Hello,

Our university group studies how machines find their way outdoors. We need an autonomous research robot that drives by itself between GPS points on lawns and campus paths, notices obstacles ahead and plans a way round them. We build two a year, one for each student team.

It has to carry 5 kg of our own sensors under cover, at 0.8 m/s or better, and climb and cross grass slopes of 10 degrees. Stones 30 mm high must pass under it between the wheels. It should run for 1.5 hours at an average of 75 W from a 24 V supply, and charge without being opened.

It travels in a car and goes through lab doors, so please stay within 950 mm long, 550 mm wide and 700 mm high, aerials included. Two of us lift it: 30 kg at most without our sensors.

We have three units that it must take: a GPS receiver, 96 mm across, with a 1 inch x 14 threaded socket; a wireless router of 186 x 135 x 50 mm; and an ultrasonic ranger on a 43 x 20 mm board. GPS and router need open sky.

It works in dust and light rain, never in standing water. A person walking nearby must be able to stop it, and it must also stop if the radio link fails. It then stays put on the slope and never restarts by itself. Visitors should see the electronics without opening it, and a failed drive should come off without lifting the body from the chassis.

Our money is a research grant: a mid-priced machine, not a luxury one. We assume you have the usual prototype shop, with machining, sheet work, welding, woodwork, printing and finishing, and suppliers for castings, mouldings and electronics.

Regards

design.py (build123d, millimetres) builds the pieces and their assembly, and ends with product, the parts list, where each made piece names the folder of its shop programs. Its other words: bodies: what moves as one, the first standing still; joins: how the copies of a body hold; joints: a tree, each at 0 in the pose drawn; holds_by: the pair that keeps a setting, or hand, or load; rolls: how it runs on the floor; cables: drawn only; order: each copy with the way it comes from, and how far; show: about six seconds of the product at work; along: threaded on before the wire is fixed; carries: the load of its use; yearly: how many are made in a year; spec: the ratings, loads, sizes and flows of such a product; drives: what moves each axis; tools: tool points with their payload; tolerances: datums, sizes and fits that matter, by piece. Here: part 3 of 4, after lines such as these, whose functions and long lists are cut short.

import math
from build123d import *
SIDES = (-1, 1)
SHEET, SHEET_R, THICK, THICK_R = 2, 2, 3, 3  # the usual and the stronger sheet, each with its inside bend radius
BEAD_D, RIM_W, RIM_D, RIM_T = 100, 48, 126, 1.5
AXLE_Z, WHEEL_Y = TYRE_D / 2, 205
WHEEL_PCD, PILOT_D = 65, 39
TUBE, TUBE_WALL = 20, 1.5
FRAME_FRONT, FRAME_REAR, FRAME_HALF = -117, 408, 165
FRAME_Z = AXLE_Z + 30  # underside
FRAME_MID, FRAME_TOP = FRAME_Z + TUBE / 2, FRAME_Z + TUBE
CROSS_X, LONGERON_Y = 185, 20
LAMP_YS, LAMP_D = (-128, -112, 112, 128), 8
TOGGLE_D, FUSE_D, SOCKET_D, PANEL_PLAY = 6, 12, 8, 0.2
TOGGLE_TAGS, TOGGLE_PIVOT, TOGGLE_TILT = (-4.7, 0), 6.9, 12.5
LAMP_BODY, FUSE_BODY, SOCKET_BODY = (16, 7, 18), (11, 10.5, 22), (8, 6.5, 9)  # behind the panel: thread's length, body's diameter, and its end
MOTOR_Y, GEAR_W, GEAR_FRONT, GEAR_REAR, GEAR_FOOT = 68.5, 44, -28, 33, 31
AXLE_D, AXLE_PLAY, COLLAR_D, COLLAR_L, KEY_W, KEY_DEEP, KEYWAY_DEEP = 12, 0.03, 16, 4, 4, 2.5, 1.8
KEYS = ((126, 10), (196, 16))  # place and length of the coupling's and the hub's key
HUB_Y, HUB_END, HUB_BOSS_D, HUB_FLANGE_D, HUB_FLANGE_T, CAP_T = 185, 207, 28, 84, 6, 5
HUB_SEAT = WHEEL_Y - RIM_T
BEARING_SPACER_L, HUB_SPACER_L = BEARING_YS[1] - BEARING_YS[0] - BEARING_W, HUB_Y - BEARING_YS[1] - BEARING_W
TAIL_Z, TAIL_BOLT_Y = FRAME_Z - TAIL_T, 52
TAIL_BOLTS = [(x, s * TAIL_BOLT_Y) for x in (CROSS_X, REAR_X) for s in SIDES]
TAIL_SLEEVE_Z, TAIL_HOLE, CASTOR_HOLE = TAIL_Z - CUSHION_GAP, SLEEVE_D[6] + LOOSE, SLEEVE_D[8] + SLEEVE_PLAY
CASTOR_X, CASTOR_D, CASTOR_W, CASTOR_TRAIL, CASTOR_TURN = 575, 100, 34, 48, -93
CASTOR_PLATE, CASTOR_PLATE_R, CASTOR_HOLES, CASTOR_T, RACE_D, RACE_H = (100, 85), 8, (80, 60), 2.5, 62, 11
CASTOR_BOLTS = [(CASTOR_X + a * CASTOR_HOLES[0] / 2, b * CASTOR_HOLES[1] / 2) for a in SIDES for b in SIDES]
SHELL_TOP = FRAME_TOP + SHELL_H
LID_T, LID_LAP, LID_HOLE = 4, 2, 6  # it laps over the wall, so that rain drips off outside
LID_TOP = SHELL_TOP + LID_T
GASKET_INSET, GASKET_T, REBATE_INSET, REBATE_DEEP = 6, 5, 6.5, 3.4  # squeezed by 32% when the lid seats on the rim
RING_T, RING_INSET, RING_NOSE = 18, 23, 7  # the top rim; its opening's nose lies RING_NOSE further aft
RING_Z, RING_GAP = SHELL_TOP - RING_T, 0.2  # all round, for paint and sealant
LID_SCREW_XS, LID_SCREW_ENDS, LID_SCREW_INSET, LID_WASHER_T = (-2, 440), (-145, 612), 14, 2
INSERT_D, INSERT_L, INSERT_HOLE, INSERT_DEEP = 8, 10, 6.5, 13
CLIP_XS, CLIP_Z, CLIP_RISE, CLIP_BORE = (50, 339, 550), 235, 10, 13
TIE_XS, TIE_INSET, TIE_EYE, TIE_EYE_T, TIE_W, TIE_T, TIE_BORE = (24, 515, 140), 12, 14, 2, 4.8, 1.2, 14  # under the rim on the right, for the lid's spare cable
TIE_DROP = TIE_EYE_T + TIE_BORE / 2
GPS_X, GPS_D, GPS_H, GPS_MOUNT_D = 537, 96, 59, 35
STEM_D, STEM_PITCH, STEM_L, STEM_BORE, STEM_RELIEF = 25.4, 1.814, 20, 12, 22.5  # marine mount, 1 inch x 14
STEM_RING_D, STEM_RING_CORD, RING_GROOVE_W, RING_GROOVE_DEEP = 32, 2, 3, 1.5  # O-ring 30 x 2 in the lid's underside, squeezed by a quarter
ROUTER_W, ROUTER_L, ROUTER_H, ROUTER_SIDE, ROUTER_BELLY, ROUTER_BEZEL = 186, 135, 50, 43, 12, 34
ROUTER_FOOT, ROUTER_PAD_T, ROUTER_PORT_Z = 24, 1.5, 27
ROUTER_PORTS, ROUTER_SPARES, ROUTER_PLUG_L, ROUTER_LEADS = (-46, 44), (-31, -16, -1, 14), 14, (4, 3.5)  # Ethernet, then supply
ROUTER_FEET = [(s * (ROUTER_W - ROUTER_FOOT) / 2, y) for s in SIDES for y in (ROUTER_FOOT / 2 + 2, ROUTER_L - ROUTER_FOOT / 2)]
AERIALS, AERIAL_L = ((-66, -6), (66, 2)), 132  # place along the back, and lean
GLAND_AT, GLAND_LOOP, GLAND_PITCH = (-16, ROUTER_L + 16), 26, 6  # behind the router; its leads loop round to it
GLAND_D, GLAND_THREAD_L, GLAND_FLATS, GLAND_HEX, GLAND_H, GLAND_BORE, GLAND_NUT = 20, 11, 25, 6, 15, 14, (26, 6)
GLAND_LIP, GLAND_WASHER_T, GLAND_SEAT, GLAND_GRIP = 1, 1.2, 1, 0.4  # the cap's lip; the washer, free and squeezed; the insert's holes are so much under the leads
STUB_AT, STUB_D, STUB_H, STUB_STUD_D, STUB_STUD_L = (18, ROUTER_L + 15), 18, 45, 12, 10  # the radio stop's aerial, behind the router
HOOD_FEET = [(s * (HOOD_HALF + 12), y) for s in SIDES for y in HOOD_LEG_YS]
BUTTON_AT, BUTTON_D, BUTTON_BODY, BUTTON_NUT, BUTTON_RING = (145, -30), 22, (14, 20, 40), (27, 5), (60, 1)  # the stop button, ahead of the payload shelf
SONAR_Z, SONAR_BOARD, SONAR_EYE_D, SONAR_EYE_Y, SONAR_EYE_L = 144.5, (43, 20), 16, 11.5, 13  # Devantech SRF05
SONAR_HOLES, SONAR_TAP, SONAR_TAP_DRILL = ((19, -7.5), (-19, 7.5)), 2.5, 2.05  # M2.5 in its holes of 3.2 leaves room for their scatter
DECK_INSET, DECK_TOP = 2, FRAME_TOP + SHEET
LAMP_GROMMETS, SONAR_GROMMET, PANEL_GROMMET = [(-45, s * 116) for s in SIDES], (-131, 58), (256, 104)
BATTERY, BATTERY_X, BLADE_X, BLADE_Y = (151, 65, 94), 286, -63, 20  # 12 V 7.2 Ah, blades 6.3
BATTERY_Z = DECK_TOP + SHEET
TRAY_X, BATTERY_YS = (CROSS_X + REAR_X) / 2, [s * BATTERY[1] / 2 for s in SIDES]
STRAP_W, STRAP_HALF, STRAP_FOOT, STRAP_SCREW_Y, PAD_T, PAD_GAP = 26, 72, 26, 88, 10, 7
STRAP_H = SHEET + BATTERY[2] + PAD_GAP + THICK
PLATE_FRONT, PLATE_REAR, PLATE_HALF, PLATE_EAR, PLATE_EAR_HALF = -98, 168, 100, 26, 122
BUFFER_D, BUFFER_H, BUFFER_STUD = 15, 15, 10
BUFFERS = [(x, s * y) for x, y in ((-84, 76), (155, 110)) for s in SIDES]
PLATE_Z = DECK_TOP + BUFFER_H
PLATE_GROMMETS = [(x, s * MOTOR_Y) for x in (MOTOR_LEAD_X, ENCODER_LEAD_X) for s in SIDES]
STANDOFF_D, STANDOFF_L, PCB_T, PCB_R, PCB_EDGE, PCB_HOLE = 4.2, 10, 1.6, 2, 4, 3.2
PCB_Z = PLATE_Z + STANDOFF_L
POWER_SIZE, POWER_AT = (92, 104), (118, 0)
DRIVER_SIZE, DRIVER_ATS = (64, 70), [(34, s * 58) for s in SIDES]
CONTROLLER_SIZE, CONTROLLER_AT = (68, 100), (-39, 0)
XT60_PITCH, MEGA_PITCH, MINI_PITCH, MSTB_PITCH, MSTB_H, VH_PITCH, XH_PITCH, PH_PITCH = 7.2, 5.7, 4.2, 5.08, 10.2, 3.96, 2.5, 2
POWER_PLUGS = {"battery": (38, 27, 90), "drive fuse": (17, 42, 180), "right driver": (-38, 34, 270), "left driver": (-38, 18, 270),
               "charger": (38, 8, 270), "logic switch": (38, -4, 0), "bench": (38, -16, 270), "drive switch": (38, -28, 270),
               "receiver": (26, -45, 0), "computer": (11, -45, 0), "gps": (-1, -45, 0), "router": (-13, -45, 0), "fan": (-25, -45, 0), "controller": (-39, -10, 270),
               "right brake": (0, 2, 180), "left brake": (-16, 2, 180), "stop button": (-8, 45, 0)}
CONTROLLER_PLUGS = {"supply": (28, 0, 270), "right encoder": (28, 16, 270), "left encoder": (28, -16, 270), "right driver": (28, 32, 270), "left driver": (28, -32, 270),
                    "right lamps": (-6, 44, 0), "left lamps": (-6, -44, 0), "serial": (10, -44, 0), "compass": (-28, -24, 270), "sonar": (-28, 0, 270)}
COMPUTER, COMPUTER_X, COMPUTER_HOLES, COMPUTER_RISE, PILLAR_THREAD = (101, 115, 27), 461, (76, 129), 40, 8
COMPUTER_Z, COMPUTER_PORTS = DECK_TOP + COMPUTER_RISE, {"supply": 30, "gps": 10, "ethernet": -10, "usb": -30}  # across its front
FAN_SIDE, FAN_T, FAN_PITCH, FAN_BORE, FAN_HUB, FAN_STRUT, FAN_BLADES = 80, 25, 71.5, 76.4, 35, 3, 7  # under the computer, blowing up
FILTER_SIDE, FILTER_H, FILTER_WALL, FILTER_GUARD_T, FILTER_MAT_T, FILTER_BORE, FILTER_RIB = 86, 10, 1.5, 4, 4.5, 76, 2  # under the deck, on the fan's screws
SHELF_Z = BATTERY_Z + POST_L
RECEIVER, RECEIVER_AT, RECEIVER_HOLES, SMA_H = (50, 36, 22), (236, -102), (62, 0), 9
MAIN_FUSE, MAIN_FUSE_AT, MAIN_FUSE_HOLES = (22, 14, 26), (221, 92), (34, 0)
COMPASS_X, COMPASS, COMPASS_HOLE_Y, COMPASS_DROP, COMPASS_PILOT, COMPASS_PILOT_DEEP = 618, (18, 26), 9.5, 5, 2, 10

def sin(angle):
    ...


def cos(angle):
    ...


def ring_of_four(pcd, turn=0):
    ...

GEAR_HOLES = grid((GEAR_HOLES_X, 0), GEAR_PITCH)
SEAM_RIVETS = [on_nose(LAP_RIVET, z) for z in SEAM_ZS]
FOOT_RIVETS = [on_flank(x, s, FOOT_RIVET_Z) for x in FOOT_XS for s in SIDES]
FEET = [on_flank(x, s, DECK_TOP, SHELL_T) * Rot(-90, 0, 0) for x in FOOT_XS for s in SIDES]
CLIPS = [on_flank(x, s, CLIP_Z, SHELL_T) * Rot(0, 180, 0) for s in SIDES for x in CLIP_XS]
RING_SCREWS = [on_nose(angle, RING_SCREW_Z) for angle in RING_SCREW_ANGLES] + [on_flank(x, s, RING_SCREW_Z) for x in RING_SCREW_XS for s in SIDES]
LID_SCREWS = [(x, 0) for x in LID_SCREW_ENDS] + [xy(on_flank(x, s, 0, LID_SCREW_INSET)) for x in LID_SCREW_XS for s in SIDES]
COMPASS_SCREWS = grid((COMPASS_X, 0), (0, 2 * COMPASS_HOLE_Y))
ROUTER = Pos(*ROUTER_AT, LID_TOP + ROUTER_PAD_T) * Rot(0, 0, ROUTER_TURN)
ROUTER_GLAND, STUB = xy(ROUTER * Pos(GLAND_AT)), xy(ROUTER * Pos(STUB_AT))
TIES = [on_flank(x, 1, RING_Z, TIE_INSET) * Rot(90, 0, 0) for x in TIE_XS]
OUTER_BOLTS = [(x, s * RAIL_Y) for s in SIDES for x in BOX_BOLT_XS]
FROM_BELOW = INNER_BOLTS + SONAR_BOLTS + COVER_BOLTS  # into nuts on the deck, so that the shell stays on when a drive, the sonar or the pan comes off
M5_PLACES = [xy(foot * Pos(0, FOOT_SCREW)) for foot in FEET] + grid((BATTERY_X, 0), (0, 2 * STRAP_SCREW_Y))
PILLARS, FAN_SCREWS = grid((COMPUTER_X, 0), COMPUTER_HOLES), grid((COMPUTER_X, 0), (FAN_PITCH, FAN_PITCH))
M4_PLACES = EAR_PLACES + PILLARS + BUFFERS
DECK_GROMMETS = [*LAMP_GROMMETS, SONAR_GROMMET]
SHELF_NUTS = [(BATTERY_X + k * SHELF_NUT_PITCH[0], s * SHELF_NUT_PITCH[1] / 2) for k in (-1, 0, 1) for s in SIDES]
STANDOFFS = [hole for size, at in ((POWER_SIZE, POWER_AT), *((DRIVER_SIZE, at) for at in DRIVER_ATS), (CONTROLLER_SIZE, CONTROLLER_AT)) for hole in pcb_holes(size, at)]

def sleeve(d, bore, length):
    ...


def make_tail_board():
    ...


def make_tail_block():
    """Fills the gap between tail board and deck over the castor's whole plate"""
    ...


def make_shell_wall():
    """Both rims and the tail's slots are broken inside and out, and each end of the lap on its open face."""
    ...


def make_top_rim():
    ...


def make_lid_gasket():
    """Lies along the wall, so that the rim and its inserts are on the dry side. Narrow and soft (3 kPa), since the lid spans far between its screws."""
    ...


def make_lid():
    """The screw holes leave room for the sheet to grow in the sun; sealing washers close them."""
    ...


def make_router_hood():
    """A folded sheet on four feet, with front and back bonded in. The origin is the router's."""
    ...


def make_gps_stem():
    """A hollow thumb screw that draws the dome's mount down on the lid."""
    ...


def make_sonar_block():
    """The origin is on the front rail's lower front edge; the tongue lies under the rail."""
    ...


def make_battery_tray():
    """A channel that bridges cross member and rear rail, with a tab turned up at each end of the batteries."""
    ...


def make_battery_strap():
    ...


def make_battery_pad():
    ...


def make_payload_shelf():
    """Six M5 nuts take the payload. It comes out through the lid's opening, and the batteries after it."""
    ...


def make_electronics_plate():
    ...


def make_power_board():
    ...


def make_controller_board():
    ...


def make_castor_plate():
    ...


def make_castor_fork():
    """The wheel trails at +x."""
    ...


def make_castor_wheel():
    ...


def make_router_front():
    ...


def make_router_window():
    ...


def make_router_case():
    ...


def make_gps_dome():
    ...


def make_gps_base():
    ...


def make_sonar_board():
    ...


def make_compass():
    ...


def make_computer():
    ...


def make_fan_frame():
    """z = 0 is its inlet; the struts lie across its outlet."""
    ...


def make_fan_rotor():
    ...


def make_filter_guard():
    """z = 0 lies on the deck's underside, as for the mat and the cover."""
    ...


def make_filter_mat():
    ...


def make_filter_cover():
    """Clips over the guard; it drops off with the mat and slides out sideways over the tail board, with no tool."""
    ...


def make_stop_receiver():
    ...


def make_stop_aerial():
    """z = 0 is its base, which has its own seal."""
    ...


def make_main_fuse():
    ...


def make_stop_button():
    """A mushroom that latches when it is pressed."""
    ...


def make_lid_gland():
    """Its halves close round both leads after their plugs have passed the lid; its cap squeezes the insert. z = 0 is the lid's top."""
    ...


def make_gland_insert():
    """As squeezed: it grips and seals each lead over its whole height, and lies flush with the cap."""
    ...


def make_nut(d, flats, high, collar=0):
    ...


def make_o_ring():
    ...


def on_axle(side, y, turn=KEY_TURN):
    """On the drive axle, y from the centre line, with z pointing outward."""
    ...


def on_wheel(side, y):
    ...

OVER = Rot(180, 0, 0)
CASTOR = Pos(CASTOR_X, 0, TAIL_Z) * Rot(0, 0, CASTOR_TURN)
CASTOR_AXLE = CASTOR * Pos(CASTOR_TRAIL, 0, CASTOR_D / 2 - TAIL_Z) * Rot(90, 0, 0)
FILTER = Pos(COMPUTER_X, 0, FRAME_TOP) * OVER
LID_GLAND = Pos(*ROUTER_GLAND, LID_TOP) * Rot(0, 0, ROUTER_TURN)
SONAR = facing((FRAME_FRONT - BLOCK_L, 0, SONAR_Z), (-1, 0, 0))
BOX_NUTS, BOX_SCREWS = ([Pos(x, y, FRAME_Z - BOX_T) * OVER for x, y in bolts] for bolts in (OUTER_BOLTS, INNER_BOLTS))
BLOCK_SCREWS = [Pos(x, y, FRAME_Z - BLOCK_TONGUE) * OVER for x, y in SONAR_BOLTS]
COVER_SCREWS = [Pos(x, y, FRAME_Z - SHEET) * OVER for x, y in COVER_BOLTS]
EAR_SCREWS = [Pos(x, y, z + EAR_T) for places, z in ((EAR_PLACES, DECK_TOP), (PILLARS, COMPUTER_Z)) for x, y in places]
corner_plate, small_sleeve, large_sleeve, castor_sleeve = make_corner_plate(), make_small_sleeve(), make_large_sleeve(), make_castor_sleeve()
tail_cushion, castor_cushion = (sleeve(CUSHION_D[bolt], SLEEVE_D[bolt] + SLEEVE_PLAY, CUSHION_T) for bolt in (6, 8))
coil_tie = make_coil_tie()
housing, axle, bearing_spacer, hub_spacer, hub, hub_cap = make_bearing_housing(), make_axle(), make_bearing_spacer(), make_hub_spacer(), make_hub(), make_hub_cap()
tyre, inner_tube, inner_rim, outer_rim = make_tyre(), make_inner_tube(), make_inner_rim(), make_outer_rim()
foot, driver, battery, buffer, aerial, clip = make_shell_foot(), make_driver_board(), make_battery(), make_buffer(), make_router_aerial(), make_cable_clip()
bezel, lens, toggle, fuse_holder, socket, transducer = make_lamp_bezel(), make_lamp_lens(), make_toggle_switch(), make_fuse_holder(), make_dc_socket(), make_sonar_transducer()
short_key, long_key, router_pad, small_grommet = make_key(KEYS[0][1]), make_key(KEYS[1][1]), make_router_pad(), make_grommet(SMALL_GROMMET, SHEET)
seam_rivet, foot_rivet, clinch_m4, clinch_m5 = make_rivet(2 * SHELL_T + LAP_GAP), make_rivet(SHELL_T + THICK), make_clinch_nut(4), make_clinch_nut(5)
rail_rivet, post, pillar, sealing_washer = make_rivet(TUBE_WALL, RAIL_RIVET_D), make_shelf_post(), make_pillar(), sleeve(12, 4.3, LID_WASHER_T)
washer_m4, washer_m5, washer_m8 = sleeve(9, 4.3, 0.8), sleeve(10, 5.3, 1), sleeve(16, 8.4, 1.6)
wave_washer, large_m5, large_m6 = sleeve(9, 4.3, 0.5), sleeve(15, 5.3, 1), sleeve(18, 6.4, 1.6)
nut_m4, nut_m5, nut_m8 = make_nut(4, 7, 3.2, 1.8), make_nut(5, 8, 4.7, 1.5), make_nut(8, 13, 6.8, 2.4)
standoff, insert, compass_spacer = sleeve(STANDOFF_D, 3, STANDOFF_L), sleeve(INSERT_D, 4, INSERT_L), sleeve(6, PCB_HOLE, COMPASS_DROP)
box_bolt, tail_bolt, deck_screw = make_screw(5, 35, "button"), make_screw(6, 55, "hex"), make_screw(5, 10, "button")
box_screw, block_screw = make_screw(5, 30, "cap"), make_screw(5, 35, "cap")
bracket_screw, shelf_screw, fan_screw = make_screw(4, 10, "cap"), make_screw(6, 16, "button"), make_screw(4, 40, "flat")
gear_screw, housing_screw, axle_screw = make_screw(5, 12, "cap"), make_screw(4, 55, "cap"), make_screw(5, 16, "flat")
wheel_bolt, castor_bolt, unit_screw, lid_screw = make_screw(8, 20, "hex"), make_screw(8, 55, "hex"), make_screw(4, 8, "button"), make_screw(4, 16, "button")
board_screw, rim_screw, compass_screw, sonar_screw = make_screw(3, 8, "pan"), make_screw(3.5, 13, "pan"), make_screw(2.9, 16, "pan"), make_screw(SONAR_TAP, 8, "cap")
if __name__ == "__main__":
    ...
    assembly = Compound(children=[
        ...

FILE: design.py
        *[on_axle(s, HUB_Y - HUB_SPACER_L) * hub_spacer for s in SIDES],  # Hub spacer
        *[on_axle(s, KEYS[0][0]) * Pos(AXLE_D / 2 - KEY_DEEP) * short_key for s in SIDES],  # Coupling key
        *[on_axle(s, KEYS[1][0]) * Pos(AXLE_D / 2 - KEY_DEEP) * long_key for s in SIDES],  # Hub key
        *[Pos(x, y, FRAME_TOP) * box_bolt for x, y in OUTER_BOLTS],  # Box bolt
        *[place * large_m5 for place in BOX_NUTS + BOX_SCREWS + BLOCK_SCREWS + COVER_SCREWS],  # Large washer M5
        *[place * Pos(0, 0, 1) * nut_m5 for place in BOX_NUTS],  # Box nut
        *[place * Pos(0, 0, 1) * box_screw for place in BOX_SCREWS],  # Box screw, thread lock

        *[on_axle(s, HUB_SEAT) * hub for s in SIDES],  # Hub
        *[on_axle(s, HUB_END) * hub_cap for s in SIDES],  # Hub cap
        *[on_axle(s, HUB_END + CAP_T) * axle_screw for s in SIDES],  # Axle screw, thread lock
        *[on_wheel(s, WHEEL_Y) * OVER * inner_rim for s in SIDES],  # Inner rim
        *[on_wheel(s, WHEEL_Y) * outer_rim for s in SIDES],  # Outer rim
        *[on_wheel(s, WHEEL_Y) * tyre for s in SIDES],  # Tyre
        *[on_wheel(s, WHEEL_Y) * inner_tube for s in SIDES],  # Inner tube
        *[on_wheel(s, HUB_SEAT - HUB_FLANGE_T) * Pos(hole) * OVER * wheel_bolt for s in SIDES for hole in ring_of_four(WHEEL_PCD)],  # Wheel bolt
        *[on_wheel(s, WHEEL_Y + RIM_T) * Pos(hole) * nut_m8 for s in SIDES for hole in ring_of_four(WHEEL_PCD)],  # Wheel nut

        Pos(0, 0, TAIL_Z) * make_tail_board(),  # Tail board-1
        *[Pos(x, y, TAIL_SLEEVE_Z) * tail_cushion for x, y in TAIL_BOLTS],  # Tail rubber washer
        *[Pos(x, y, TAIL_SLEEVE_Z) * OVER * large_m6 for x, y in TAIL_BOLTS],  # Tail washer
        *[Pos(x, y, TAIL_SLEEVE_Z - 1.6) * OVER * tail_bolt for x, y in TAIL_BOLTS],  # Tail bolt, thread lock
        Pos(CASTOR_X, 0, FRAME_Z) * make_tail_block(),  # Tail block-1
        *[Pos(x, y, FRAME_TOP) * OVER * castor_cushion for x, y in CASTOR_BOLTS],  # Castor rubber washer
        *[Pos(x, y, TAIL_Z) * castor_sleeve for x, y in CASTOR_BOLTS],  # Castor sleeve
        Pos(CASTOR_X, 0, TAIL_Z) * make_castor_plate(),  # Castor plate-1
        CASTOR * make_castor_fork(),  # Castor fork-1
        CASTOR_AXLE * make_castor_wheel(),  # Castor wheel-1
        *[Pos(x, y, TAIL_Z - CASTOR_T) * Rot(180, 0, 30) * castor_bolt for x, y in CASTOR_BOLTS],  # Castor bolt
        *[Pos(x, y, DECK_TOP) * washer_m8 for x, y in CASTOR_BOLTS],  # Castor washer
        *[Pos(x, y, DECK_TOP + 1.6) * nut_m8 for x, y in CASTOR_BOLTS],  # Castor nut

        Pos(FRAME_FRONT, 0, FRAME_Z) * make_sonar_block(),  # Sonar block-1
        SONAR * make_sonar_board(),  # Sonar board-1
        *[SONAR * Pos(s * SONAR_EYE_Y, 0, PCB_T) * transducer for s in SIDES],  # Sonar transducer
        *[SONAR * Pos(-y, z, PCB_T) * sonar_screw for y, z in SONAR_HOLES],  # Sonar screw
        *[place * Pos(0, 0, 1) * block_screw for place in BLOCK_SCREWS],  # Block screw, thread lock

        Pos(TRAY_X, 0, DECK_TOP) * make_battery_tray(),  # Battery tray-1
        *[Pos(BATTERY_X, y, BATTERY_Z) * battery for y in BATTERY_YS],  # Battery
        Pos(BATTERY_X, 0, DECK_TOP) * make_battery_strap(),  # Battery strap-1
        Pos(BATTERY_X, 0, DECK_TOP + STRAP_H - THICK - PAD_T) * make_battery_pad(),  # Battery pad-1
        *[Pos(x, y, DECK_TOP + THICK) * deck_screw for x, y in M5_PLACES],  # Deck screw, thread lock
        *[Pos(x, y, BATTERY_Z) * post for x, y in TAIL_BOLTS],  # Shelf post
        Pos(0, 0, SHELF_Z) * make_payload_shelf(),  # Payload shelf-1
        *[Pos(x, y, SHELF_Z) * OVER * clinch_m5 for x, y in SHELF_NUTS],  # Shelf nut
        *[Pos(x, y, SHELF_Z + THICK) * shelf_screw for x, y in TAIL_BOLTS],  # Shelf screw, thread lock
        *[Pos(x, y, DECK_TOP) * buffer for x, y in BUFFERS],  # Rubber mount
        Pos(0, 0, PLATE_Z) * make_electronics_plate(),  # Electronics plate-1
        *[Pos(x, y, PLATE_Z + SHEET) * nut_m4 for x, y in BUFFERS],  # Plate nut
        *[Pos(x, y, PLATE_Z + SHEET) * small_grommet for x, y in PLATE_GROMMETS],  # Plate grommet
        *[Pos(x, y, PLATE_Z) * standoff for x, y in STANDOFFS],  # Standoff
        Pos(*POWER_AT, PCB_Z) * make_power_board(),  # Power board-1
        *[Pos(x, y, PCB_Z) * driver for x, y in DRIVER_ATS],  # Motor driver board
        Pos(*CONTROLLER_AT, PCB_Z) * make_controller_board(),  # Controller board-1
        *[Pos(x, y, PCB_Z + PCB_T) * board_screw for x, y in STANDOFFS],  # Board screw, thread lock
        Pos(COMPUTER_X, 0, DECK_TOP) * make_fan_frame(),  # Fan frame-1
        Pos(COMPUTER_X, 0, DECK_TOP) * make_fan_rotor(),  # Fan rotor-1
        FILTER * make_filter_guard(),  # Filter guard-1
        FILTER * make_filter_mat(),  # Filter mat-1
        FILTER * make_filter_cover(),  # Filter cover-1
        *[Pos(x, y, FRAME_TOP - FILTER_GUARD_T) * OVER * fan_screw for x, y in FAN_SCREWS],  # Fan screw
        *[Pos(x, y, DECK_TOP + FAN_T) * nut_m4 for x, y in FAN_SCREWS],  # Fan nut
        *[Pos(x, y, DECK_TOP) * pillar for x, y in PILLARS],  # Computer pillar
        Pos(COMPUTER_X, 0, COMPUTER_Z) * make_computer(),  # Computer-1
        Pos(*RECEIVER_AT, DECK_TOP) * make_stop_receiver(),  # Stop receiver-1
        Pos(*MAIN_FUSE_AT, DECK_TOP) * make_main_fuse(),  # Main fuse-1
        *[place * wave_washer for place in EAR_SCREWS],  # Unit washer
        *[place * Pos(0, 0, 0.5) * unit_screw for place in EAR_SCREWS],  # Unit screw

        Pos(0, 0, FRAME_TOP) * make_shell_wall(),  # Shell wall-1
        *[place * seam_rivet for place in SEAM_RIVETS],  # Seam rivet
        *[place * foot for place in FEET],  # Shell foot
        *[place * foot_rivet for place in FOOT_RIVETS],  # Foot rivet
        *[place * clip for place in CLIPS],  # Cable clip
        Pos(0, 0, RING_Z) * make_top_rim(),  # Top rim-1
        *[place * rim_screw for place in RING_SCREWS],  # Rim screw
        *[Pos(x, y, RING_Z + RING_T - INSERT_L) * insert for x, y in LID_SCREWS],  # Rim insert
        *[Pos(x, y, RING_Z - COMPASS_DROP) * compass_spacer for x, y in COMPASS_SCREWS],  # Compass spacer
        Pos(COMPASS_X, 0, RING_Z - COMPASS_DROP) * make_compass(),  # Compass-1
        *[Pos(x, y, RING_Z - COMPASS_DROP - PCB_T) * OVER * compass_screw for x, y in COMPASS_SCREWS],  # Compass screw
        *[place * coil_tie for place in TIES],  # Coil tie
        *[place * Pos(TIE_EYE, 0, TIE_EYE_T) * rim_screw for place in TIES],  # Tie screw
        Pos(0, 0, RING_Z + RING_T - REBATE_DEEP) * make_lid_gasket(),  # Lid gasket-1
        Pos(0, 0, SHELL_TOP) * make_lid(),  # Lid-1
        *[Pos(x, y, LID_TOP) * sealing_washer for x, y in LID_SCREWS],  # Lid washer
        *[Pos(x, y, LID_TOP + LID_WASHER_T) * lid_screw for x, y in LID_SCREWS],  # Lid screw
        LID_GLAND * make_lid_gland(),  # Lid gland-1
        LID_GLAND * make_gland_insert(),  # Gland insert-1
        LID_GLAND * sleeve(GLAND_FLATS, GLAND_D, GLAND_WASHER_T),  # Gland washer-1
        LID_GLAND * Pos(0, 0, -LID_T) * OVER * make_nut(GLAND_D, *GLAND_NUT),  # Gland nut-1
        Pos(*STUB, LID_TOP) * make_stop_aerial(),  # Stop aerial-1
        Pos(*STUB, SHELL_TOP) * OVER * make_nut(STUB_STUD_D, 15, 2.8),  # Aerial nut-1
        Pos(*BUTTON_AT, LID_TOP + BUTTON_RING[1]) * make_stop_button(),  # Stop button-1
        Pos(*BUTTON_AT, LID_TOP) * sleeve(BUTTON_RING[0], BUTTON_D, BUTTON_RING[1]),  # Button ring-1
        Pos(*BUTTON_AT, SHELL_TOP) * OVER * make_nut(BUTTON_D, *BUTTON_NUT),  # Button nut-1
        Pos(GPS_X, 0, LID_TOP) * make_gps_base(),  # GPS base-1
        Pos(GPS_X, 0, LID_TOP) * make_gps_dome(),  # GPS dome-1
        Pos(GPS_X, 0, SHELL_TOP) * make_gps_stem(),  # GPS stem-1
        Pos(GPS_X, 0, SHELL_TOP + RING_GROOVE_DEEP / 2) * make_o_ring(),  # Stem O-ring-1
        *[ROUTER * Pos(place) * router_pad for place in ROUTER_FEET + HOOD_FEET],  # Router pad
        ROUTER * make_router_front(),  # Router front-1
        ROUTER * make_router_window(),  # Router window-1
        ROUTER * make_router_case(),  # Router case-1
        *[ROUTER * Pos(x, ROUTER_L, ROUTER_PORT_Z) * Rot(0, lean, 0) * aerial for x, lean in AERIALS],  # Router aerial
        ROUTER * make_router_hood(),  # Router hood-1
    ])

def made(folder, material, finish):
    return {"folder": folder, "material": material, "finish": finish}


def bought(name, material, finish, grams, *threads, **more):
    return {"bought": name, "material": material, "finish": finish, "grams": grams, "threads": list(threads), **more}


def stainless(name):
    return {"bought": name, "material": "stainless steel 304", "finish": "stainless steel"}


def thread(male, d, pitch, start, end, at=(0, 0)):
    return {"male": male, "d": d, "pitch": pitch, "from": [*at, start], "to": [*at, end]}


def copies(name, count, first=1):
    return [f"{name}-{n}" for n in range(first, first + count)]


def of_side(name, n, count):
    """The copies on the left (n = 1) or the right (n = 2), where each side has count of them."""
    return copies(name, count, (n - 1) * count + 1)


def put(names, way, travel):
    return {"put": [names] if isinstance(names, str) else names, "from": [round(v, 4) for v in way], "travel": travel}


def outward(place):
    return tuple(Plane(place).z_dir)


ABOVE, BELOW, AHEAD, BEHIND, RIGHT, LEFT = (0, 0, 1), (0, 0, -1), (-1, 0, 0), (1, 0, 0), (0, 1, 0), (0, -1, 0)
TUBE_ALLOY, SHEET_ALLOY, BLUE, ORANGE = "aluminium 6063-T6", "aluminium 5052-H32", "#3f8cbf paint", "#e2601c paint"
GEARMOTOR = "DC worm gear motor 24 V 53 W, can 63, 40:1 with bronze wheel, 90 rpm, 5.6 N m at 4.5 A (9 N m at 7 A), suppressed, with Hall encoder of 12 pulses and spring-applied brake 0.12 N m, 5 W"
COUPLING, FAN = "Oldham clamp coupling 30 x 35, 12 N m, keyed bores 10 and 12", "axial fan 80 x 80 x 25, 12 V, 64 m3/h, ribbed frame"
WHEEL_RIM, TYRE = "split steel rim 4 inch, four M8 on 65, plated", "pneumatic tyre 2.50-4 with inner tube, block tread, 215 x 62, 75 kg"
SWIVEL_CASTOR = "swivel castor, top plate 100 x 85, 100 x 34 polyurethane, sealed races, 120 kg"
WIRELESS, GPS = "wireless router Linksys WRT54G, 12 V 6 W", "GPS receiver Garmin 17x HVS with pole mount, 12 V 0.5 W"
RANGER, LAMP = "ultrasonic ranger SRF05, 43 x 20, 5 V 30 mA", "panel indicator lamp 8 mm, white LED with resistor, 5 V 20 mA"
FAN_FILTER = "fan filter 80 x 80 with guard, washable foam mat 45 ppi and clip-on cover"
GLAND = "split cable gland M20 x 1.5, nylon, IP66, with sealing washer, locknut and a slit insert for two leads of 3.5 and 4"
RADIO_STOP = ("radio stop receiver 433 MHz with SMA socket and a 2 A relay contact that opens on a stop or a lost signal, 12 V 0.5 W, "
              "sold as a set with its paired hand transmitter, which has a latching mushroom button")
TOGGLE = "sealed miniature toggle switch 12.7 x 6.9, bush M6, on-off, 3 A 30 V DC"
STOP_BUTTON = "sealed latching stop button M22 x 1.5, red mushroom 40, one contact forced open, 2 A 30 V DC, with seal, yellow ring 60 and nut"

PIECES = {
    "Left rail": made("left_rail", TUBE_ALLOY, "aluminium"),
    "Right rail": made("right_rail", TUBE_ALLOY, "aluminium"),
    "Front rail": made("front_rail", TUBE_ALLOY, "aluminium"),
    "Rear rail": made("rear_rail", TUBE_ALLOY, "aluminium"),
    "Cross member": made("cross_member", TUBE_ALLOY, "aluminium"),
    "Longeron": made("longeron", TUBE_ALLOY, "aluminium"),
    "Small sleeve": made("small_sleeve", TUBE_ALLOY, "aluminium"),
    "Large sleeve": made("large_sleeve", TUBE_ALLOY, "aluminium"),
    "Castor sleeve": made("castor_sleeve", "stainless steel 304", "stainless steel"),
    "Apron": made("apron", SHEET_ALLOY, "aluminium"),
    "Corner plate": made("corner_plate", SHEET_ALLOY, "aluminium"),
    "Deck": made("deck", SHEET_ALLOY, "aluminium"),
    "Panel cover": made("panel_cover", SHEET_ALLOY, "aluminium"),
    "Tail board": made("tail_board", "plywood", "oak"),
    "Tail block": made("tail_block", "plywood", "oak"),
    "Left drive box": made("left_drive_box", SHEET_ALLOY, ORANGE),
    "Right drive box": made("right_drive_box", SHEET_ALLOY, ORANGE),
    "Box front": made("box_front", SHEET_ALLOY, ORANGE),
    "Box step": made("box_step", SHEET_ALLOY, ORANGE),
    "Motor bracket": made("motor_bracket", "aluminium 6061-T6", "aluminium"),
    "Bearing housing": made("bearing_housing", "aluminium 6061-T6", "aluminium"),
    "Axle": made("axle", "stainless steel 303", "stainless steel"),
    "Bearing spacer": made("bearing_spacer", "stainless steel 303", "stainless steel"),
    "Hub spacer": made("hub_spacer", "stainless steel 303", "stainless steel"),
    "Hub": made("hub", "steel C45", "zinc steel"),
    "Hub cap": made("hub_cap", "aluminium 6061-T6", "aluminium"),
    "Shell wall": made("shell_wall", SHEET_ALLOY, BLUE),
    "Shell foot": made("shell_foot", SHEET_ALLOY, "aluminium"),
    "Top rim": made("top_rim", "plywood", "white paint"),
    "Lid gasket": made("lid_gasket", "foam", "white foam"),
    "Lid": made("lid", "PC", "clear"),
    "Router hood": made("router_hood", "PC", "clear"),
    "GPS stem": {**made("gps_stem", "acetal (POM)", "white plastic"), "threads": [thread(True, STEM_D, STEM_PITCH, STEM_L, LID_T - 1)]},
    "Sonar block": made("sonar_block", "acetal (POM)", "white plastic"),
    "Battery tray": made("battery_tray", SHEET_ALLOY, "aluminium"),
    "Battery strap": made("battery_strap", SHEET_ALLOY, "aluminium"),
    "Battery pad": made("battery_pad", "foam", "black foam"),
    "Shelf post": made("shelf_post", "aluminium 6061-T6", "aluminium"),
    "Payload shelf": made("payload_shelf", SHEET_ALLOY, "aluminium"),
    "Electronics plate": made("electronics_plate", SHEET_ALLOY, "aluminium"),
    "Power board": made("power_board", "FR4", "green"),
    "Motor driver board": made("driver_board", "FR4", "green"),
    "Controller board": made("controller_board", "FR4", "green"),

    "Worm gearbox": bought(GEARMOTOR, "aluminium", "aluminium", 550, *(thread(False, 5, 0.8, -GEAR_FOOT, 6 - GEAR_FOOT, hole) for hole in GEAR_HOLES)),
    "Drive motor": bought(GEARMOTOR, "steel", "#6d93b3 paint", 1550),
    "Motor encoder": bought(GEARMOTOR, "ABS", "black plastic", 20),
    "Motor brake": bought(GEARMOTOR, "steel", "blackened steel", 200),
    "Gearmotor shaft": bought(GEARMOTOR, "steel", "bright steel", 39),
    "Coupling motor hub": bought(COUPLING, "aluminium", "aluminium", 26),
    "Coupling disc": bought(COUPLING, "acetal", "black plastic", 6),
    "Coupling axle hub": bought(COUPLING, "aluminium", "aluminium", 25),
    "Bearing inner ring": {"bought": "BEARING 6001"},  # 2RS, sealed on both sides
    "Bearing outer ring": {"bought": "BEARING 6001"},
    "Circlip": bought("bore circlip DIN 472 28 x 1.2, groove 29.4 x 1.3", "stainless spring steel", "stainless steel", 1.0, flexible=True),
    "Coupling key": bought("parallel key DIN6885 A 4 x 4 x 10, stainless", "stainless steel 316", "bright steel", 1.2),
    "Hub key": bought("parallel key DIN6885 A 4 x 4 x 16, stainless", "stainless steel 316", "bright steel", 1.9),
    "Inner rim": bought(WHEEL_RIM, "zinc steel", "chrome", 210),
    "Outer rim": bought(WHEEL_RIM + ", with valve slot", "zinc steel", "chrome", 210),
    "Tyre": bought(TYRE, "rubber", "black rubber", 560),
    "Inner tube": bought(TYRE, "butyl rubber", "black rubber", 130, flexible=True),
    "Castor plate": bought(SWIVEL_CASTOR, "zinc steel", "zinc steel", 295),
    "Castor fork": bought(SWIVEL_CASTOR, "zinc steel", "zinc steel", 304),
    "Castor wheel": bought(SWIVEL_CASTOR, "polyurethane", "#4b1e1c plastic", 198),
    "Battery": bought("sealed lead battery 12 V 7.2 Ah, 151 x 65 x 94", "ABS", "#e2601c plastic", 2500),
    "Main fuse": bought("blade fuse holder with cover and fuse, 32 V 15 A", "PA6", "black plastic", 18),
    "Computer": bought("fanless computer fit-PC2i with flange, 12 V 10 W", "aluminium", "black paint", 400),
    "Computer pillar": bought("threaded brass pillar M4 x 40, hexagon 7, with a stud of 8", "brass", "brass", 14.4,
                              thread(True, 4, 0.7, 0, -PILLAR_THREAD), thread(False, 4, 0.7, COMPUTER_RISE, COMPUTER_RISE - PILLAR_THREAD)),
    "Fan frame": bought(FAN, "PBT-GF30", "black plastic", 48),
    "Fan rotor": bought(FAN, "PBT-GF30", "dark grey plastic", 30),
    "Filter guard": bought(FAN_FILTER, "PA6", "black plastic", 11),
    "Filter mat": bought(FAN_FILTER, "foam", "dark grey foam", 1),
    "Filter cover": bought(FAN_FILTER, "PA6", "black plastic", 10),
    "Stop receiver": bought(RADIO_STOP, "ABS", "light grey plastic", 65),  # the operator carries its transmitter
    "Stop aerial": bought("sealed stub antenna 433 MHz, ground-independent, stud M12, with coaxial lead and SMA plug", "TPE", "black plastic", 20, thread(True, STUB_STUD_D, 1.5, 0, -STUB_STUD_L)),
    "Aerial nut": bought("thin panel nut M12x1.5, hexagon 15, 2.8 thick, brass", "brass", "nickel", 2, thread(False, STUB_STUD_D, 1.5, 0, 2.8)),
    "Stop button": bought(STOP_BUTTON, "PA6", "red plastic", 45, thread(True, BUTTON_D, 1.5, 0, -BUTTON_BODY[0])),
    "Button ring": bought(STOP_BUTTON, "PA6", "#f2c400 plastic", 3),
    "Button nut": bought(STOP_BUTTON, "PA6", "black plastic", 3, thread(False, BUTTON_D, 1.5, 0, BUTTON_NUT[1])),
    "Compass": bought("compass module CMPS10, I2C, 5 V 25 mA", "FR4", "red plastic", 4),
    "Sonar board": bought(RANGER, "FR4", "#b8231c plastic", 5),  # varnished on both sides before it is fitted, with the transducers' mouths masked
    "Sonar transducer": bought(RANGER, "aluminium", "aluminium", 3),
    "GPS base": bought(GPS, "ASA", "white plastic", 130, thread(False, STEM_D, STEM_PITCH, 0, STEM_L)),
    "GPS dome": bought(GPS, "ASA", "white plastic", 110),
    "Router front": bought(WIRELESS, "ABS", "#4c55b0 plastic", 90),
    "Router window": bought(WIRELESS, "PC", "black plastic", 5),
    "Router case": bought(WIRELESS, "ABS", "#23262a plastic", 350),
    "Router aerial": bought(WIRELESS, "TPE", "black plastic", 18),
    "Router pad": bought("self-adhesive hook-and-loop coin 18, pair", "PA6", "black plastic", 0.4),
    "Lamp": bought(LAMP, "brass, nickel-plated", "nickel", 4.1, thread(True, LAMP_D, 0.75, 0, -LAMP_BODY[0])),
    "Lamp lens": bought(LAMP, "PC", "white plastic", 0.2),
    "Lamp nut": bought("thin panel nut M8x0.75, hexagon 10, 2 thick, brass", "brass", "nickel", 0.6, thread(False, LAMP_D, 0.75, 0, 2)),
    "Toggle switch": bought(TOGGLE, "brass", "nickel", 3, thread(True, TOGGLE_D, 0.75, 0.5, 9)),
    "Toggle lever": bought(TOGGLE, "brass", "chrome", 0.9),
    "Toggle nut": bought("thin panel nut M6x0.75, hexagon 8, 2 thick, brass", "brass", "nickel", 0.5, thread(False, TOGGLE_D, 0.75, 0, 2)),
    "Drive fuse holder": bought("sealed panel fuse holder M12 with fuse 5 x 20, slow, 250 V 10 A", "bakelite", "black plastic", 8, thread(True, FUSE_D, 1, 0, -FUSE_BODY[0])),
    "Electronics fuse holder": bought("sealed panel fuse holder M12 with fuse 5 x 20, slow, 250 V 2 A", "bakelite", "black plastic", 8, thread(True, FUSE_D, 1, 0, -FUSE_BODY[0])),
    "Fuse holder nut": bought("slotted round panel nut M12x1, 16 wide, 3 thick, brass", "brass", "nickel", 2.4, thread(False, FUSE_D, 1, 0, 3)),
    "DC socket": bought("sealed DC barrel socket, panel 5.5 x 2.1, insulated bush M8, 30 V 3 A", "brass, nickel-plated", "nickel", 3, thread(True, SOCKET_D, 0.75, 0, -SOCKET_BODY[0])),
    "Socket nut": bought("thin panel nut M8x0.75, hexagon 10, 2 thick, brass", "brass", "nickel", 0.6, thread(False, SOCKET_D, 0.75, 0, 2)),
    "Rubber mount": bought("rubber buffer mount 15 x 15 M4, two studs 10 mm", "rubber", "black rubber", 8.2,
                           thread(True, 4, 0.7, 0, -BUFFER_STUD), thread(True, 4, 0.7, BUFFER_H, BUFFER_H + BUFFER_STUD)),  # the lower stud takes thread lock
    "Deck grommet": bought("rubber grommet for a 20 mm hole, 20 x 15, 2 mm panel", "rubber EPDM", "black rubber", 1.7, flexible=True),
    "Plate grommet": bought("rubber grommet for a 20 mm hole, 20 x 15, 2 mm panel", "rubber EPDM", "black rubber", 1.7, flexible=True),
    "Panel grommet": bought("rubber grommet for a 25 mm hole, 25 x 19, 2 mm panel", "rubber EPDM", "black rubber", 2.5, flexible=True),
    "Lid gland": bought(GLAND, "PA6", "black plastic", 6, thread(True, GLAND_D, 1.5, GLAND_SEAT, -GLAND_THREAD_L)),
    "Gland insert": bought(GLAND, "rubber EPDM", "black rubber", 1.4),
    "Gland washer": bought(GLAND, "rubber EPDM", "black rubber", 0.3),
    "Gland nut": bought(GLAND, "PA6", "black plastic", 2, thread(False, GLAND_D, 1.5, 0, GLAND_NUT[1])),
    "Coil tie": bought("releasable cable tie 4.8 x 200, screw eye M4, nylon", "PA6", "white plastic", 1.2),
    "Stem O-ring": {"bought": "ORING 30x2", "material": "rubber EPDM"},
    "Cable clip": bought("self-adhesive cable clip 20 x 20, bundle 13", "PA6", "white plastic", 1.5),
    "Compass spacer": bought("round spacer M3 x 5, bore 3.2, outside 6, nylon", "PA6", "white plastic", 0.1),
    "Rim insert": bought("screw-in insert for wood M4 x 10, outside 8, flush", "zinc alloy", "zinc", 0.7, thread(True, INSERT_D, -2.5, 0, INSERT_L), thread(False, 4, 0.7, INSERT_L - 3, 0)),
    "Seam rivet": bought("blind rivet 4 x 6, dome, aluminium, grip 1 to 3", "aluminium", BLUE, 0.6, set=True),  # heads on the wall are touched in with its paint
    "Foot rivet": bought("blind rivet 4 x 8, dome, aluminium, grip 3 to 5", "aluminium", BLUE, 0.7, set=True),
    "Rail rivet": bought("blind rivet 2.4 x 4, dome, aluminium, grip 0.5 to 2", "aluminium", "aluminium", 0.15, set=True),
    "Rim screw": {**stainless("TAPPING 3.5x13"), "finish": BLUE},
    "Tie screw": stainless("TAPPING 3.5x13"),
    "Compass screw": stainless("TAPPING 2.9x16"),
    "Deck nut M4": stainless("CLINCH M4"),
    "Deck nut M5": stainless("CLINCH M5"),
    "Shelf nut": stainless("CLINCH M5"),
    "Standoff": stainless("STANDOFF M3x10"),
    "Gearbox screw, thread lock": stainless("ISO4762 M5x12"),
    "Gearbox washer": stainless("ISO7089 M5"),
    "Bracket screw, thread lock": stainless("ISO4762 M4x10"),
    "Bracket washer": stainless("ISO7089 M4"),
    "Housing screw, thread lock": stainless("ISO4762 M4x55"),
    "Housing washer": stainless("ISO7089 M4"),
    "Axle screw, thread lock": {**stainless("ISO10642 M5x16"), "finish": "blackened steel"},
    "Box bolt": stainless("ISO7380 M5x35"),
    "Box nut": stainless("ISO7040 M5"),
    "Box screw, thread lock": stainless("ISO4762 M5x30"),
    "Block screw, thread lock": stainless("ISO4762 M5x35"),
    "Cover screw, thread lock": stainless("ISO4762 M5x30"),
    "Large washer M5": {**stainless("large washer ISO7093 M5, 15 x 1, stainless"), "grams": 1.2},
    "Wheel bolt": stainless("ISO4017 M8x20"),
    "Wheel nut": stainless("ISO7040 M8"),
    "Tail bolt, thread lock": stainless("ISO4017 M6x55"),
    "Tail washer": {**stainless("large washer ISO7093 M6, 18 x 1.6, stainless"), "grams": 2.8},
    "Tail rubber washer": bought("rubber washer 10.2 x 18 x 2.5, EPDM 70 Shore", "rubber EPDM", "black rubber", 0.5),
    "Castor rubber washer": bought("rubber washer 12.2 x 20 x 2.5, EPDM 70 Shore", "rubber EPDM", "black rubber", 0.6),
    "Shelf screw, thread lock": stainless("ISO7380 M6x16"),
    "Castor bolt": stainless("ISO4017 M8x55"),
    "Castor washer": stainless("ISO7089 M8"),
    "Castor nut": stainless("ISO7040 M8"),
    "Deck screw, thread lock": stainless("ISO7380 M5x10"),
    "Plate nut": stainless("ISO10511 M4"),
    "Fan screw": stainless("ISO10642 M4x40"),
    "Fan nut": stainless("ISO10511 M4"),
    "Unit screw": stainless("ISO7380 M4x8"),
    "Unit washer": stainless("DIN137 M4"),
    "Board screw, thread lock": stainless("ISO7045 M3x8"),
    "Sonar screw": stainless("ISO4762 M2.5x8"),
    "Lid screw": stainless("ISO7380 M4x16"),
    "Lid washer": {**stainless("sealing washer M4, 4.3 x 12 x 2, stainless with bonded EPDM"), "grams": 0.9},
}

DRIVES = ((1, -1, "left wheel", "Left drive box-1"), (2, 1, "right wheel", "Right drive box-1"))
TOGGLES = ("drive toggle", "electronics toggle")
TURNING = ("Gearmotor shaft", "Coupling motor hub", "Coupling disc", "Coupling axle hub", "Coupling key", "Axle", "Bearing spacer", "Hub spacer", "Hub key", "Hub", "Hub cap",
           "Axle screw, thread lock", "Inner rim", "Outer rim", "Tyre", "Inner tube")


def drive_joins(n, box):
    return [
        [f"Box front-{n}", box, "weld"], [f"Box step-{n}", box, "weld"],  # TIG, outside corners
        *[[ring, f"Axle-{n}", "press"] for ring in of_side("Bearing inner ring", n, 2)],
        [f"Coupling key-{n}", f"Axle-{n}", "press"], [f"Hub key-{n}", f"Axle-{n}", "press"],
        [f"Coupling motor hub-{n}", f"Gearmotor shaft-{n}", "clamp"], [f"Coupling axle hub-{n}", f"Axle-{n}", "clamp"],
    ]


def drive_steps(n, side, box):
    """A drive unit and its wheel are built on the bench. The bracket is screwed in first; the gearmotor comes last, its hub's tongue sliding down the disc's slot."""
    out, inward = (0, side, 0), (0, -side, 0)
    keys = tuple(Plane(on_axle(side, 0)).x_dir)
    inner, outer = of_side("Bearing inner ring", n, 2), of_side("Bearing outer ring", n, 2)
    return [
        {"group": f"axle {n}", "steps": [
            {"put": [f"Axle-{n}"]}, put([inner[0], outer[0]], out, 70), put(f"Bearing spacer-{n}", out, 60), put([inner[1], outer[1]], out, 45),
            put(f"Hub spacer-{n}", out, 35), put([f"Coupling key-{n}", f"Hub key-{n}"], keys, 10)]},
        {"group": f"cartridge {n}", "steps": [{"put": [f"Bearing housing-{n}"]}, put(f"@axle {n}", out, 75), put(f"Circlip-{n}", out, 35)]},
        {"group": f"gearmotor {n}", "steps": [
            {"put": [f"Worm gearbox-{n}", f"Drive motor-{n}", f"Motor encoder-{n}", f"Motor brake-{n}", f"Gearmotor shaft-{n}"]}, put(f"Coupling motor hub-{n}", out, 25)]},
        {"group": f"drive {n}", "steps": [
            {"put": [box]}, put(f"Box front-{n}", AHEAD, 10), put(f"Box step-{n}", BEHIND, 70),
            put(f"Motor bracket-{n}", ABOVE, 90), put(of_side("Bracket washer", n, 2), out, 10), put(of_side("Bracket screw, thread lock", n, 2), out, 20),
            put(f"@cartridge {n}", out, 40), put(of_side("Housing washer", n, 4), out, 10), put(of_side("Housing screw, thread lock", n, 4), out, 65),
            put(f"Coupling axle hub-{n}", inward, 20), put(f"Coupling disc-{n}", inward, 10), put(f"@gearmotor {n}", ABOVE, 90),
            put(of_side("Gearbox washer", n, 4), BELOW, 35), put(of_side("Gearbox screw, thread lock", n, 4), BELOW, 45)]},
        {"group": f"wheel {n}", "steps": [
            {"put": [f"Hub-{n}"]}, put(of_side("Wheel bolt", n, 4), inward, 30), put(f"Inner rim-{n}", out, 50), put([f"Tyre-{n}", f"Inner tube-{n}"], out, 70),
            put(f"Outer rim-{n}", out, 50), put(of_side("Wheel nut", n, 4), out, 30)]},
    ]


SLEEVED = {"Small": [*(tube for tube in ("Left rail-1", "Right rail-1", "Longeron-1", "Longeron-2", "Front rail-1") for _ in SIDES), "Cross member-1", "Rear rail-1"],
           "Large": [tube for tube in ("Cross member-1", "Rear rail-1") for _ in SIDES]}
JOINS = [
    *[[f"{rail} rail-1", other, "weld"] for rail in ("Left", "Right") for other in ("Front rail-1", "Rear rail-1", "Cross member-1")],  # TIG in a jig, dressed flush
    *[[tube, other, "weld"] for tube in copies("Longeron", 2) for other in ("Front rail-1", "Cross member-1")],
    *[[f"{size} sleeve-{n}", tube, "glue"] for size, tubes in SLEEVED.items() for n, tube in enumerate(tubes, 1)],  # epoxy
    *[[f"{plate}-{n}", rail, "weld"] for plate in ("Apron", "Corner plate") for n, rail in enumerate(("Left rail-1", "Right rail-1"), 1)],  # stitches
    *[[nut, "Deck-1", "press"] for nut in copies("Deck nut M5", len(M5_PLACES + FROM_BELOW)) + copies("Deck nut M4", len(M4_PLACES))],
    *[[nut, "Payload shelf-1", "press"] for nut in copies("Shelf nut", len(SHELF_NUTS))],
    *[[standoff, "Electronics plate-1", "press"] for standoff in copies("Standoff", len(STANDOFFS))],
    *[join for n, _, _, box in DRIVES for join in drive_joins(n, box)],
    *[[clip, "Shell wall-1", "glue"] for clip in copies("Cable clip", len(CLIPS))],
    *[[lens, lamp, "glue"] for lens, lamp in zip(copies("Lamp lens", 4), copies("Lamp", 4))],  # potted by the lamp's maker
    ["Battery pad-1", "Battery strap-1", "glue"], ["Lid gasket-1", "Top rim-1", "glue"],
    *[[piece, "Shell wall-1", "glue"] for piece in ("Top rim-1", *copies("Shell foot", len(FEET)))],  # bedded in sealant, like the lap; screws and rivets carry the load
    # Each pad is two halves, stuck to the lid and to router or hood, that part where hooks meet loops
    *[[pad, other, "glue"] for pad, case in zip(copies("Router pad", 8), ("Router front-1", "Router case-1") * 2 + ("Router hood-1",) * 4) for other in ("Lid-1", case)],
]

ORDER = [
    {"put": ["Front rail-1"]}, put(["Left rail-1", "Right rail-1"], ABOVE, 30), put(["Rear rail-1", "Cross member-1"], ABOVE, 30),
    put(copies("Longeron", 2) + copies("Apron", 2) + copies("Corner plate", 2), ABOVE, 30), put(copies("Small sleeve", 12) + copies("Large sleeve", 4), BELOW, 30),
    put(copies("Rail rivet", 2), ABOVE, 15), put("Rail rivet-3", RIGHT, 15),
    *[put([f"Lamp-{n}", f"Lamp lens-{n}"], AHEAD, 40) for n in range(1, 5)], put(copies("Lamp nut", 4), BEHIND, 30),
    *[{"put": [f"Toggle switch-{n}", f"Toggle lever-{n}"], "path": [[0, -10, 0], [-0.9, -4, 0], [0, -30, 0]]} for n in (1, 2)],  # eased past their leaning levers
    {"put": copies("Toggle nut", 2), "path": [[0, 8, 0], [3, 14, 0]]},
    put(["Drive fuse holder-1", "Electronics fuse holder-1", *copies("DC socket", 2)], RIGHT, 40), put(copies("Fuse holder nut", 2) + copies("Socket nut", 2), LEFT, 35),
    {"group": "deck", "steps": [
        {"put": ["Deck-1"]}, put(copies("Deck nut M5", len(M5_PLACES)) + copies("Deck nut M4", len(M4_PLACES)), BELOW, 10),
        put([*copies("Deck nut M5", len(FROM_BELOW), len(M5_PLACES) + 1), *copies("Deck grommet", len(DECK_GROMMETS)), "Panel grommet-1"], ABOVE, 15),
        put("Filter guard-1", BELOW, 10), put(["Fan frame-1", "Fan rotor-1"], ABOVE, 30), put(copies("Fan screw", 4), BELOW, 50), put(copies("Fan nut", 4), ABOVE, 20)]},
    put("@deck", ABOVE, 20),
    *[step for n, side, _, box in DRIVES for step in (*drive_steps(n, side, box), put(f"@drive {n}", BELOW, 50))],
    {"group": "sonar", "steps": [{"put": ["Sonar block-1"]}, put(["Sonar board-1", *copies("Sonar transducer", 2)], AHEAD, 15), put(copies("Sonar screw", 2), AHEAD, 20)]},
    put("@sonar", BELOW, 30), put("Panel cover-1", BELOW, 30),
    put(copies("Box bolt", 4), ABOVE, 50), put(copies("Large washer M5", 12), BELOW, 20),
    put(copies("Box nut", 4) + copies("Box screw, thread lock", 4) + copies("Block screw, thread lock", 2) + copies("Cover screw, thread lock", 2), BELOW, 45),
    put("Battery tray-1", ABOVE, 20), put("Tail board-1", BELOW, 40), put(copies("Tail rubber washer", 4), BELOW, 20), put(copies("Tail washer", 4), BELOW, 20),
    put(copies("Tail bolt, thread lock", 4), BELOW, 65), put(copies("Shelf post", 4), ABOVE, 30),
    {"group": "tail block", "steps": [{"put": ["Tail block-1"]}, put(copies("Castor rubber washer", 4), ABOVE, 10)]},
    put("@tail block", BEHIND, 130), put(copies("Castor sleeve", 4), BELOW, 45),
    put(["Castor plate-1", "Castor fork-1", "Castor wheel-1"], BELOW, 20), put(copies("Castor bolt", 4), BELOW, 60), put(copies("Castor washer", 4), ABOVE, 20), put(copies("Castor nut", 4), ABOVE, 20),
    *[put(name, (0, side, 0), 60) for n, side, _, _ in DRIVES for name in (f"@wheel {n}", f"Hub cap-{n}", f"Axle screw, thread lock-{n}")],
    put([*copies("Rubber mount", 4), *copies("Computer pillar", 4), "Stop receiver-1", "Main fuse-1"], ABOVE, 40),
    {"put": ["Filter mat-1", "Filter cover-1"], "path": [[0, 0, -7], [0, -170, 0]]}, put("Computer-1", ABOVE, 40),
    put(copies("Unit washer", len(EAR_SCREWS)), ABOVE, 40), put(copies("Unit screw", len(EAR_SCREWS)), ABOVE, 40),
    {"group": "electronics", "steps": [
        {"put": ["Electronics plate-1"]}, put(copies("Standoff", len(STANDOFFS)), BELOW, 15), put(copies("Plate grommet", 4), ABOVE, 10),
        put(["Power board-1", *copies("Motor driver board", 2), "Controller board-1"], ABOVE, 20), put(copies("Board screw, thread lock", len(STANDOFFS)), ABOVE, 30)]},
    put("@electronics", ABOVE, 30), put(copies("Plate nut", 4), ABOVE, 20),
    put("Battery-1", ABOVE, 160), put("Battery-2", ABOVE, 160),
    {"group": "strap", "steps": [{"put": ["Battery strap-1"]}, put("Battery pad-1", BELOW, 110)]},
    put("@strap", ABOVE, 120), put(copies("Deck screw, thread lock", 2, len(FEET) + 1), ABOVE, 20),
    {"group": "rim", "steps": [
        {"put": ["Top rim-1"]}, put(copies("Rim insert", len(LID_SCREWS)), ABOVE, 20), put(copies("Compass spacer", 2), BELOW, 10), put("Compass-1", BELOW, 10), put(copies("Compass screw", 2), BELOW, 25),
        put(copies("Coil tie", len(TIES)), BELOW, 20), put(copies("Tie screw", len(TIES)), BELOW, 25)]},
    {"group": "shell", "steps": [  # the lap stays open until the wall is screwed to the rim; its holes are then drilled through and riveted
        {"put": ["Shell wall-1"]}, put(copies("Shell foot", len(FEET)), BELOW, 40),
        *[put(f"Foot rivet-{n}", outward(place), 20) for n, place in enumerate(FOOT_RIVETS, 1)],
        *[put(f"Cable clip-{n}", outward(place), 20) for n, place in enumerate(CLIPS, 1)],
        put("@rim", ABOVE, 50), *[put(f"Rim screw-{n}", outward(place), 25) for n, place in enumerate(RING_SCREWS, 1)],
        put(copies("Seam rivet", len(SEAM_RIVETS)), outward(SEAM_RIVETS[0]), 20)]},
    put("@shell", ABOVE, 220), put(copies("Deck screw, thread lock", len(FEET)), ABOVE, 20), put("Lid gasket-1", ABOVE, 20),
    {"group": "shelf", "steps": [{"put": ["Payload shelf-1"]}, put(copies("Shelf nut", len(SHELF_NUTS)), BELOW, 10)]},
    put("@shelf", ABOVE, 170), put(copies("Shelf screw, thread lock", 4), ABOVE, 25),
    {"group": "lid", "steps": [
        {"put": ["Lid-1"]}, put(["Lid gland-1", "Gland insert-1", "Gland washer-1"], ABOVE, 20), put("Gland nut-1", BELOW, 15), put("Stop aerial-1", ABOVE, 15), put("Aerial nut-1", BELOW, 15),
        put(["Stop button-1", "Button ring-1"], ABOVE, 55), put("Button nut-1", BELOW, 50),
        put(["GPS base-1", "GPS dome-1"], ABOVE, 20), put("Stem O-ring-1", BELOW, 10), put("GPS stem-1", BELOW, 30)]},
    put("@lid", ABOVE, 60), put(copies("Lid washer", len(LID_SCREWS)), ABOVE, 10), put(copies("Lid screw", len(LID_SCREWS)), ABOVE, 25),
    put(copies("Router pad", 8), ABOVE, 10), put(["Router front-1", "Router window-1", "Router case-1", *copies("Router aerial", 2)], ABOVE, 20),
    put("Router hood-1", ABOVE, 70),
]


# Wiring
# An end is (the middle of its terminals, the lead to the first bend, the way from the middle to its first terminal).

def cable(d, finish, points):
    """Straight runs between points, with bends of four diameters' radius where there is room."""
    points = [Vector(point) for point in points]
    runs = [b - a for a, b in zip(points, points[1:])]
    ways = [run.normalized() for run in runs]
    turns = [0, *(math.tan(math.radians(a.get_angle(b)) / 2) for a, b in zip(ways, ways[1:])), 0]
    room = [0.98 * run.length / (a + b) for run, a, b in zip(runs, turns, turns[1:])]
    stations = [(points[0], ways[0])]
    for k, corner in enumerate(points[1:-1]):
        reach = turns[k + 1] * min(max(4 * d, 10), room[k], room[k + 1])
        stations += [(corner - ways[k] * reach, ways[k]), (corner + ways[k + 1] * reach, ways[k + 1])]
    stations.append((points[-1], ways[-1]))
    return {"d": d, "finish": finish, "through": [["frame", [round(v, 2) for v in point], [round(v, 3) for v in way]] for point, way in stations]}


def lead(d, finish, start, *way, core=0):
    """One sheathed cable or wire from an end, by way of points, to the other end. core: its place in a pair."""
    *way, end = way
    shift = Vector(0.4, 0.4, 0.55) * d * core
    head, tail = ([Vector(at) + Vector(spread) * core + step for step in (Vector(), Vector(out) + Vector(0, 0, shift.Z * bool(out[2])))] for at, out, spread in (start, end))
    return cable(d, finish, [*head, *(Vector(point) + shift for point in way), *tail[::-1]])


def pair(d, *route):
    return [lead(d, finish, *route, core=core) for core, finish in ((1, RED), (-1, BLACK))]


def upward(x, y, z, level, spread=(0, 0, 0)):
    return (x, y, z), (0, 0, level - z), spread


def plug(at, place, level, pitch=0, pin=0):
    """A socket on a board; pin picks one terminal of two."""
    spread = Vector(cos(place[2]), sin(place[2])) * -pitch / 2
    return upward(at[0] + place[0] + spread.X * pin, at[1] + place[1] + spread.Y * pin, PCB_Z + PCB_T + MSTB_H * (pitch == MSTB_PITCH), level, spread)


def power(name, *more):
    return plug(POWER_AT, POWER_PLUGS[name], *more)


def controller(name, *more):
    return plug(CONTROLLER_AT, CONTROLLER_PLUGS[name], *more)


def blade(y, level):
    return upward(BATTERY_X + BLADE_X, y, BATTERY_Z + BATTERY[2] + 6, level)


def computer_port(name, aside=0, out=20):
    return (COMPUTER_X - COMPUTER[0] / 2 - 8, COMPUTER_PORTS[name] + aside, COMPUTER_Z + COMPUTER[2] / 2), (-out, 0, 0), (0, 0, 0)


def router_port(n):
    """Up through the lid's gland, and round behind the router into the plug of its nth lead."""
    x, y, back = GLAND_AT[0] + SIDES[n] * GLAND_PITCH / 2, GLAND_AT[1], GLAND_AT[1] + GLAND_LOOP
    *way, bend, end = ((ROUTER * Pos(*at, ROUTER_PORT_Z)).position for at in ((x, y), (x, back), (ROUTER_PORTS[n], back), (ROUTER_PORTS[n], ROUTER_L + ROUTER_PLUG_L)))
    return (way[0].X, way[0].Y, BIGHT_Z), *way, (end, tuple(bend - end), (0, 0, 0))


def clipped(side, n, up, out, way=1):
    """Two points that lead through the nth clip of a side, aft (1) or forward (-1)."""
    ring = CLIPS[(side > 0) * len(CLIP_XS) + n]
    return sorted((tuple((ring * Pos(along, up, CLIP_RISE + out)).position) for along in (-10, 10)), reverse=way < 0)


def coil(n, out, start, end):
    """Spare cable that hangs along the wall in the nth tie and passes it twice. Its angles run aft from the tie; out: its place across the tie."""
    angles = [start + 45 * k for k in range(round((end - start) / 45) + 1)]
    radii = [(COIL_R + COIL_PITCH * (180 - angle) / 360) / cos(22.5) for angle in angles]
    return [tuple((TIES[n] * Pos(-r * sin(angle), out, TIE_DROP + COIL_R - r * cos(angle))).position) for angle, r in zip(angles, radii)]


def to_lid(up, out, lane):
    """Through the front clip on the right, up the wall, round the front coil, and off its lower side toward the lid."""
    way, turns = clipped(1, 0, up, out, -1), coil(0, lane, -67.5, 562.5)
    return *way, (turns[0][0], turns[0][1], way[-1][2]), *turns


def to_button(level):
    """Up the right wall, round the coil in the last tie, and off its lower side toward the stop button."""
    turns = coil(2, 0, -67.5, 562.5)
    return (turns[0][0], turns[0][1], level), *turns


def to_computer(name, side, lane, *more):
    """From a flank, across between batteries and shelf posts, into a port."""
    port = computer_port(name, *more, out=lane)
    return (port[0][0] - lane, side * 92, port[0][2]), port


def to_panel(name, level, pitch, spot):
    """From a socket of the power board, round the shelf's post and down through the panel's grommet."""
    x, y = PANEL_GROMMET[0] + spot[0], PANEL_GROMMET[1] + spot[1]
    beside = [(PLATE_REAR, POWER_PLUGS[name][1] + 12, level)] * (POWER_PLUGS[name][1] < POWER_PLUGS["battery"][1])
    return power(name, level, pitch), *beside, (PLATE_REAR, 75, level), (CROSS_X + 12, PANEL_GROMMET[1] + 6, level), (x, y, level), (x, y, FRAME_MID)


def tags(a, b, out=15):
    return tuple((Vector(a) + Vector(b)) / 2), (0, -out, 0), (Vector(a) - Vector(b)) / 2


def fuse_tag(x, side):
    return x + side * FUSE_D / 4, FRAME_HALF - FUSE_BODY[2] - 3, FRAME_MID


def socket_tag(x, side):
    return x + side * SOCKET_D / 4, FRAME_HALF - SOCKET_BODY[2] - 3, FRAME_MID


def toggle_tag(x, side):
    return x - TOGGLE_TAGS[side < 0], FRAME_HALF - TUBE_WALL - 13, FRAME_MID
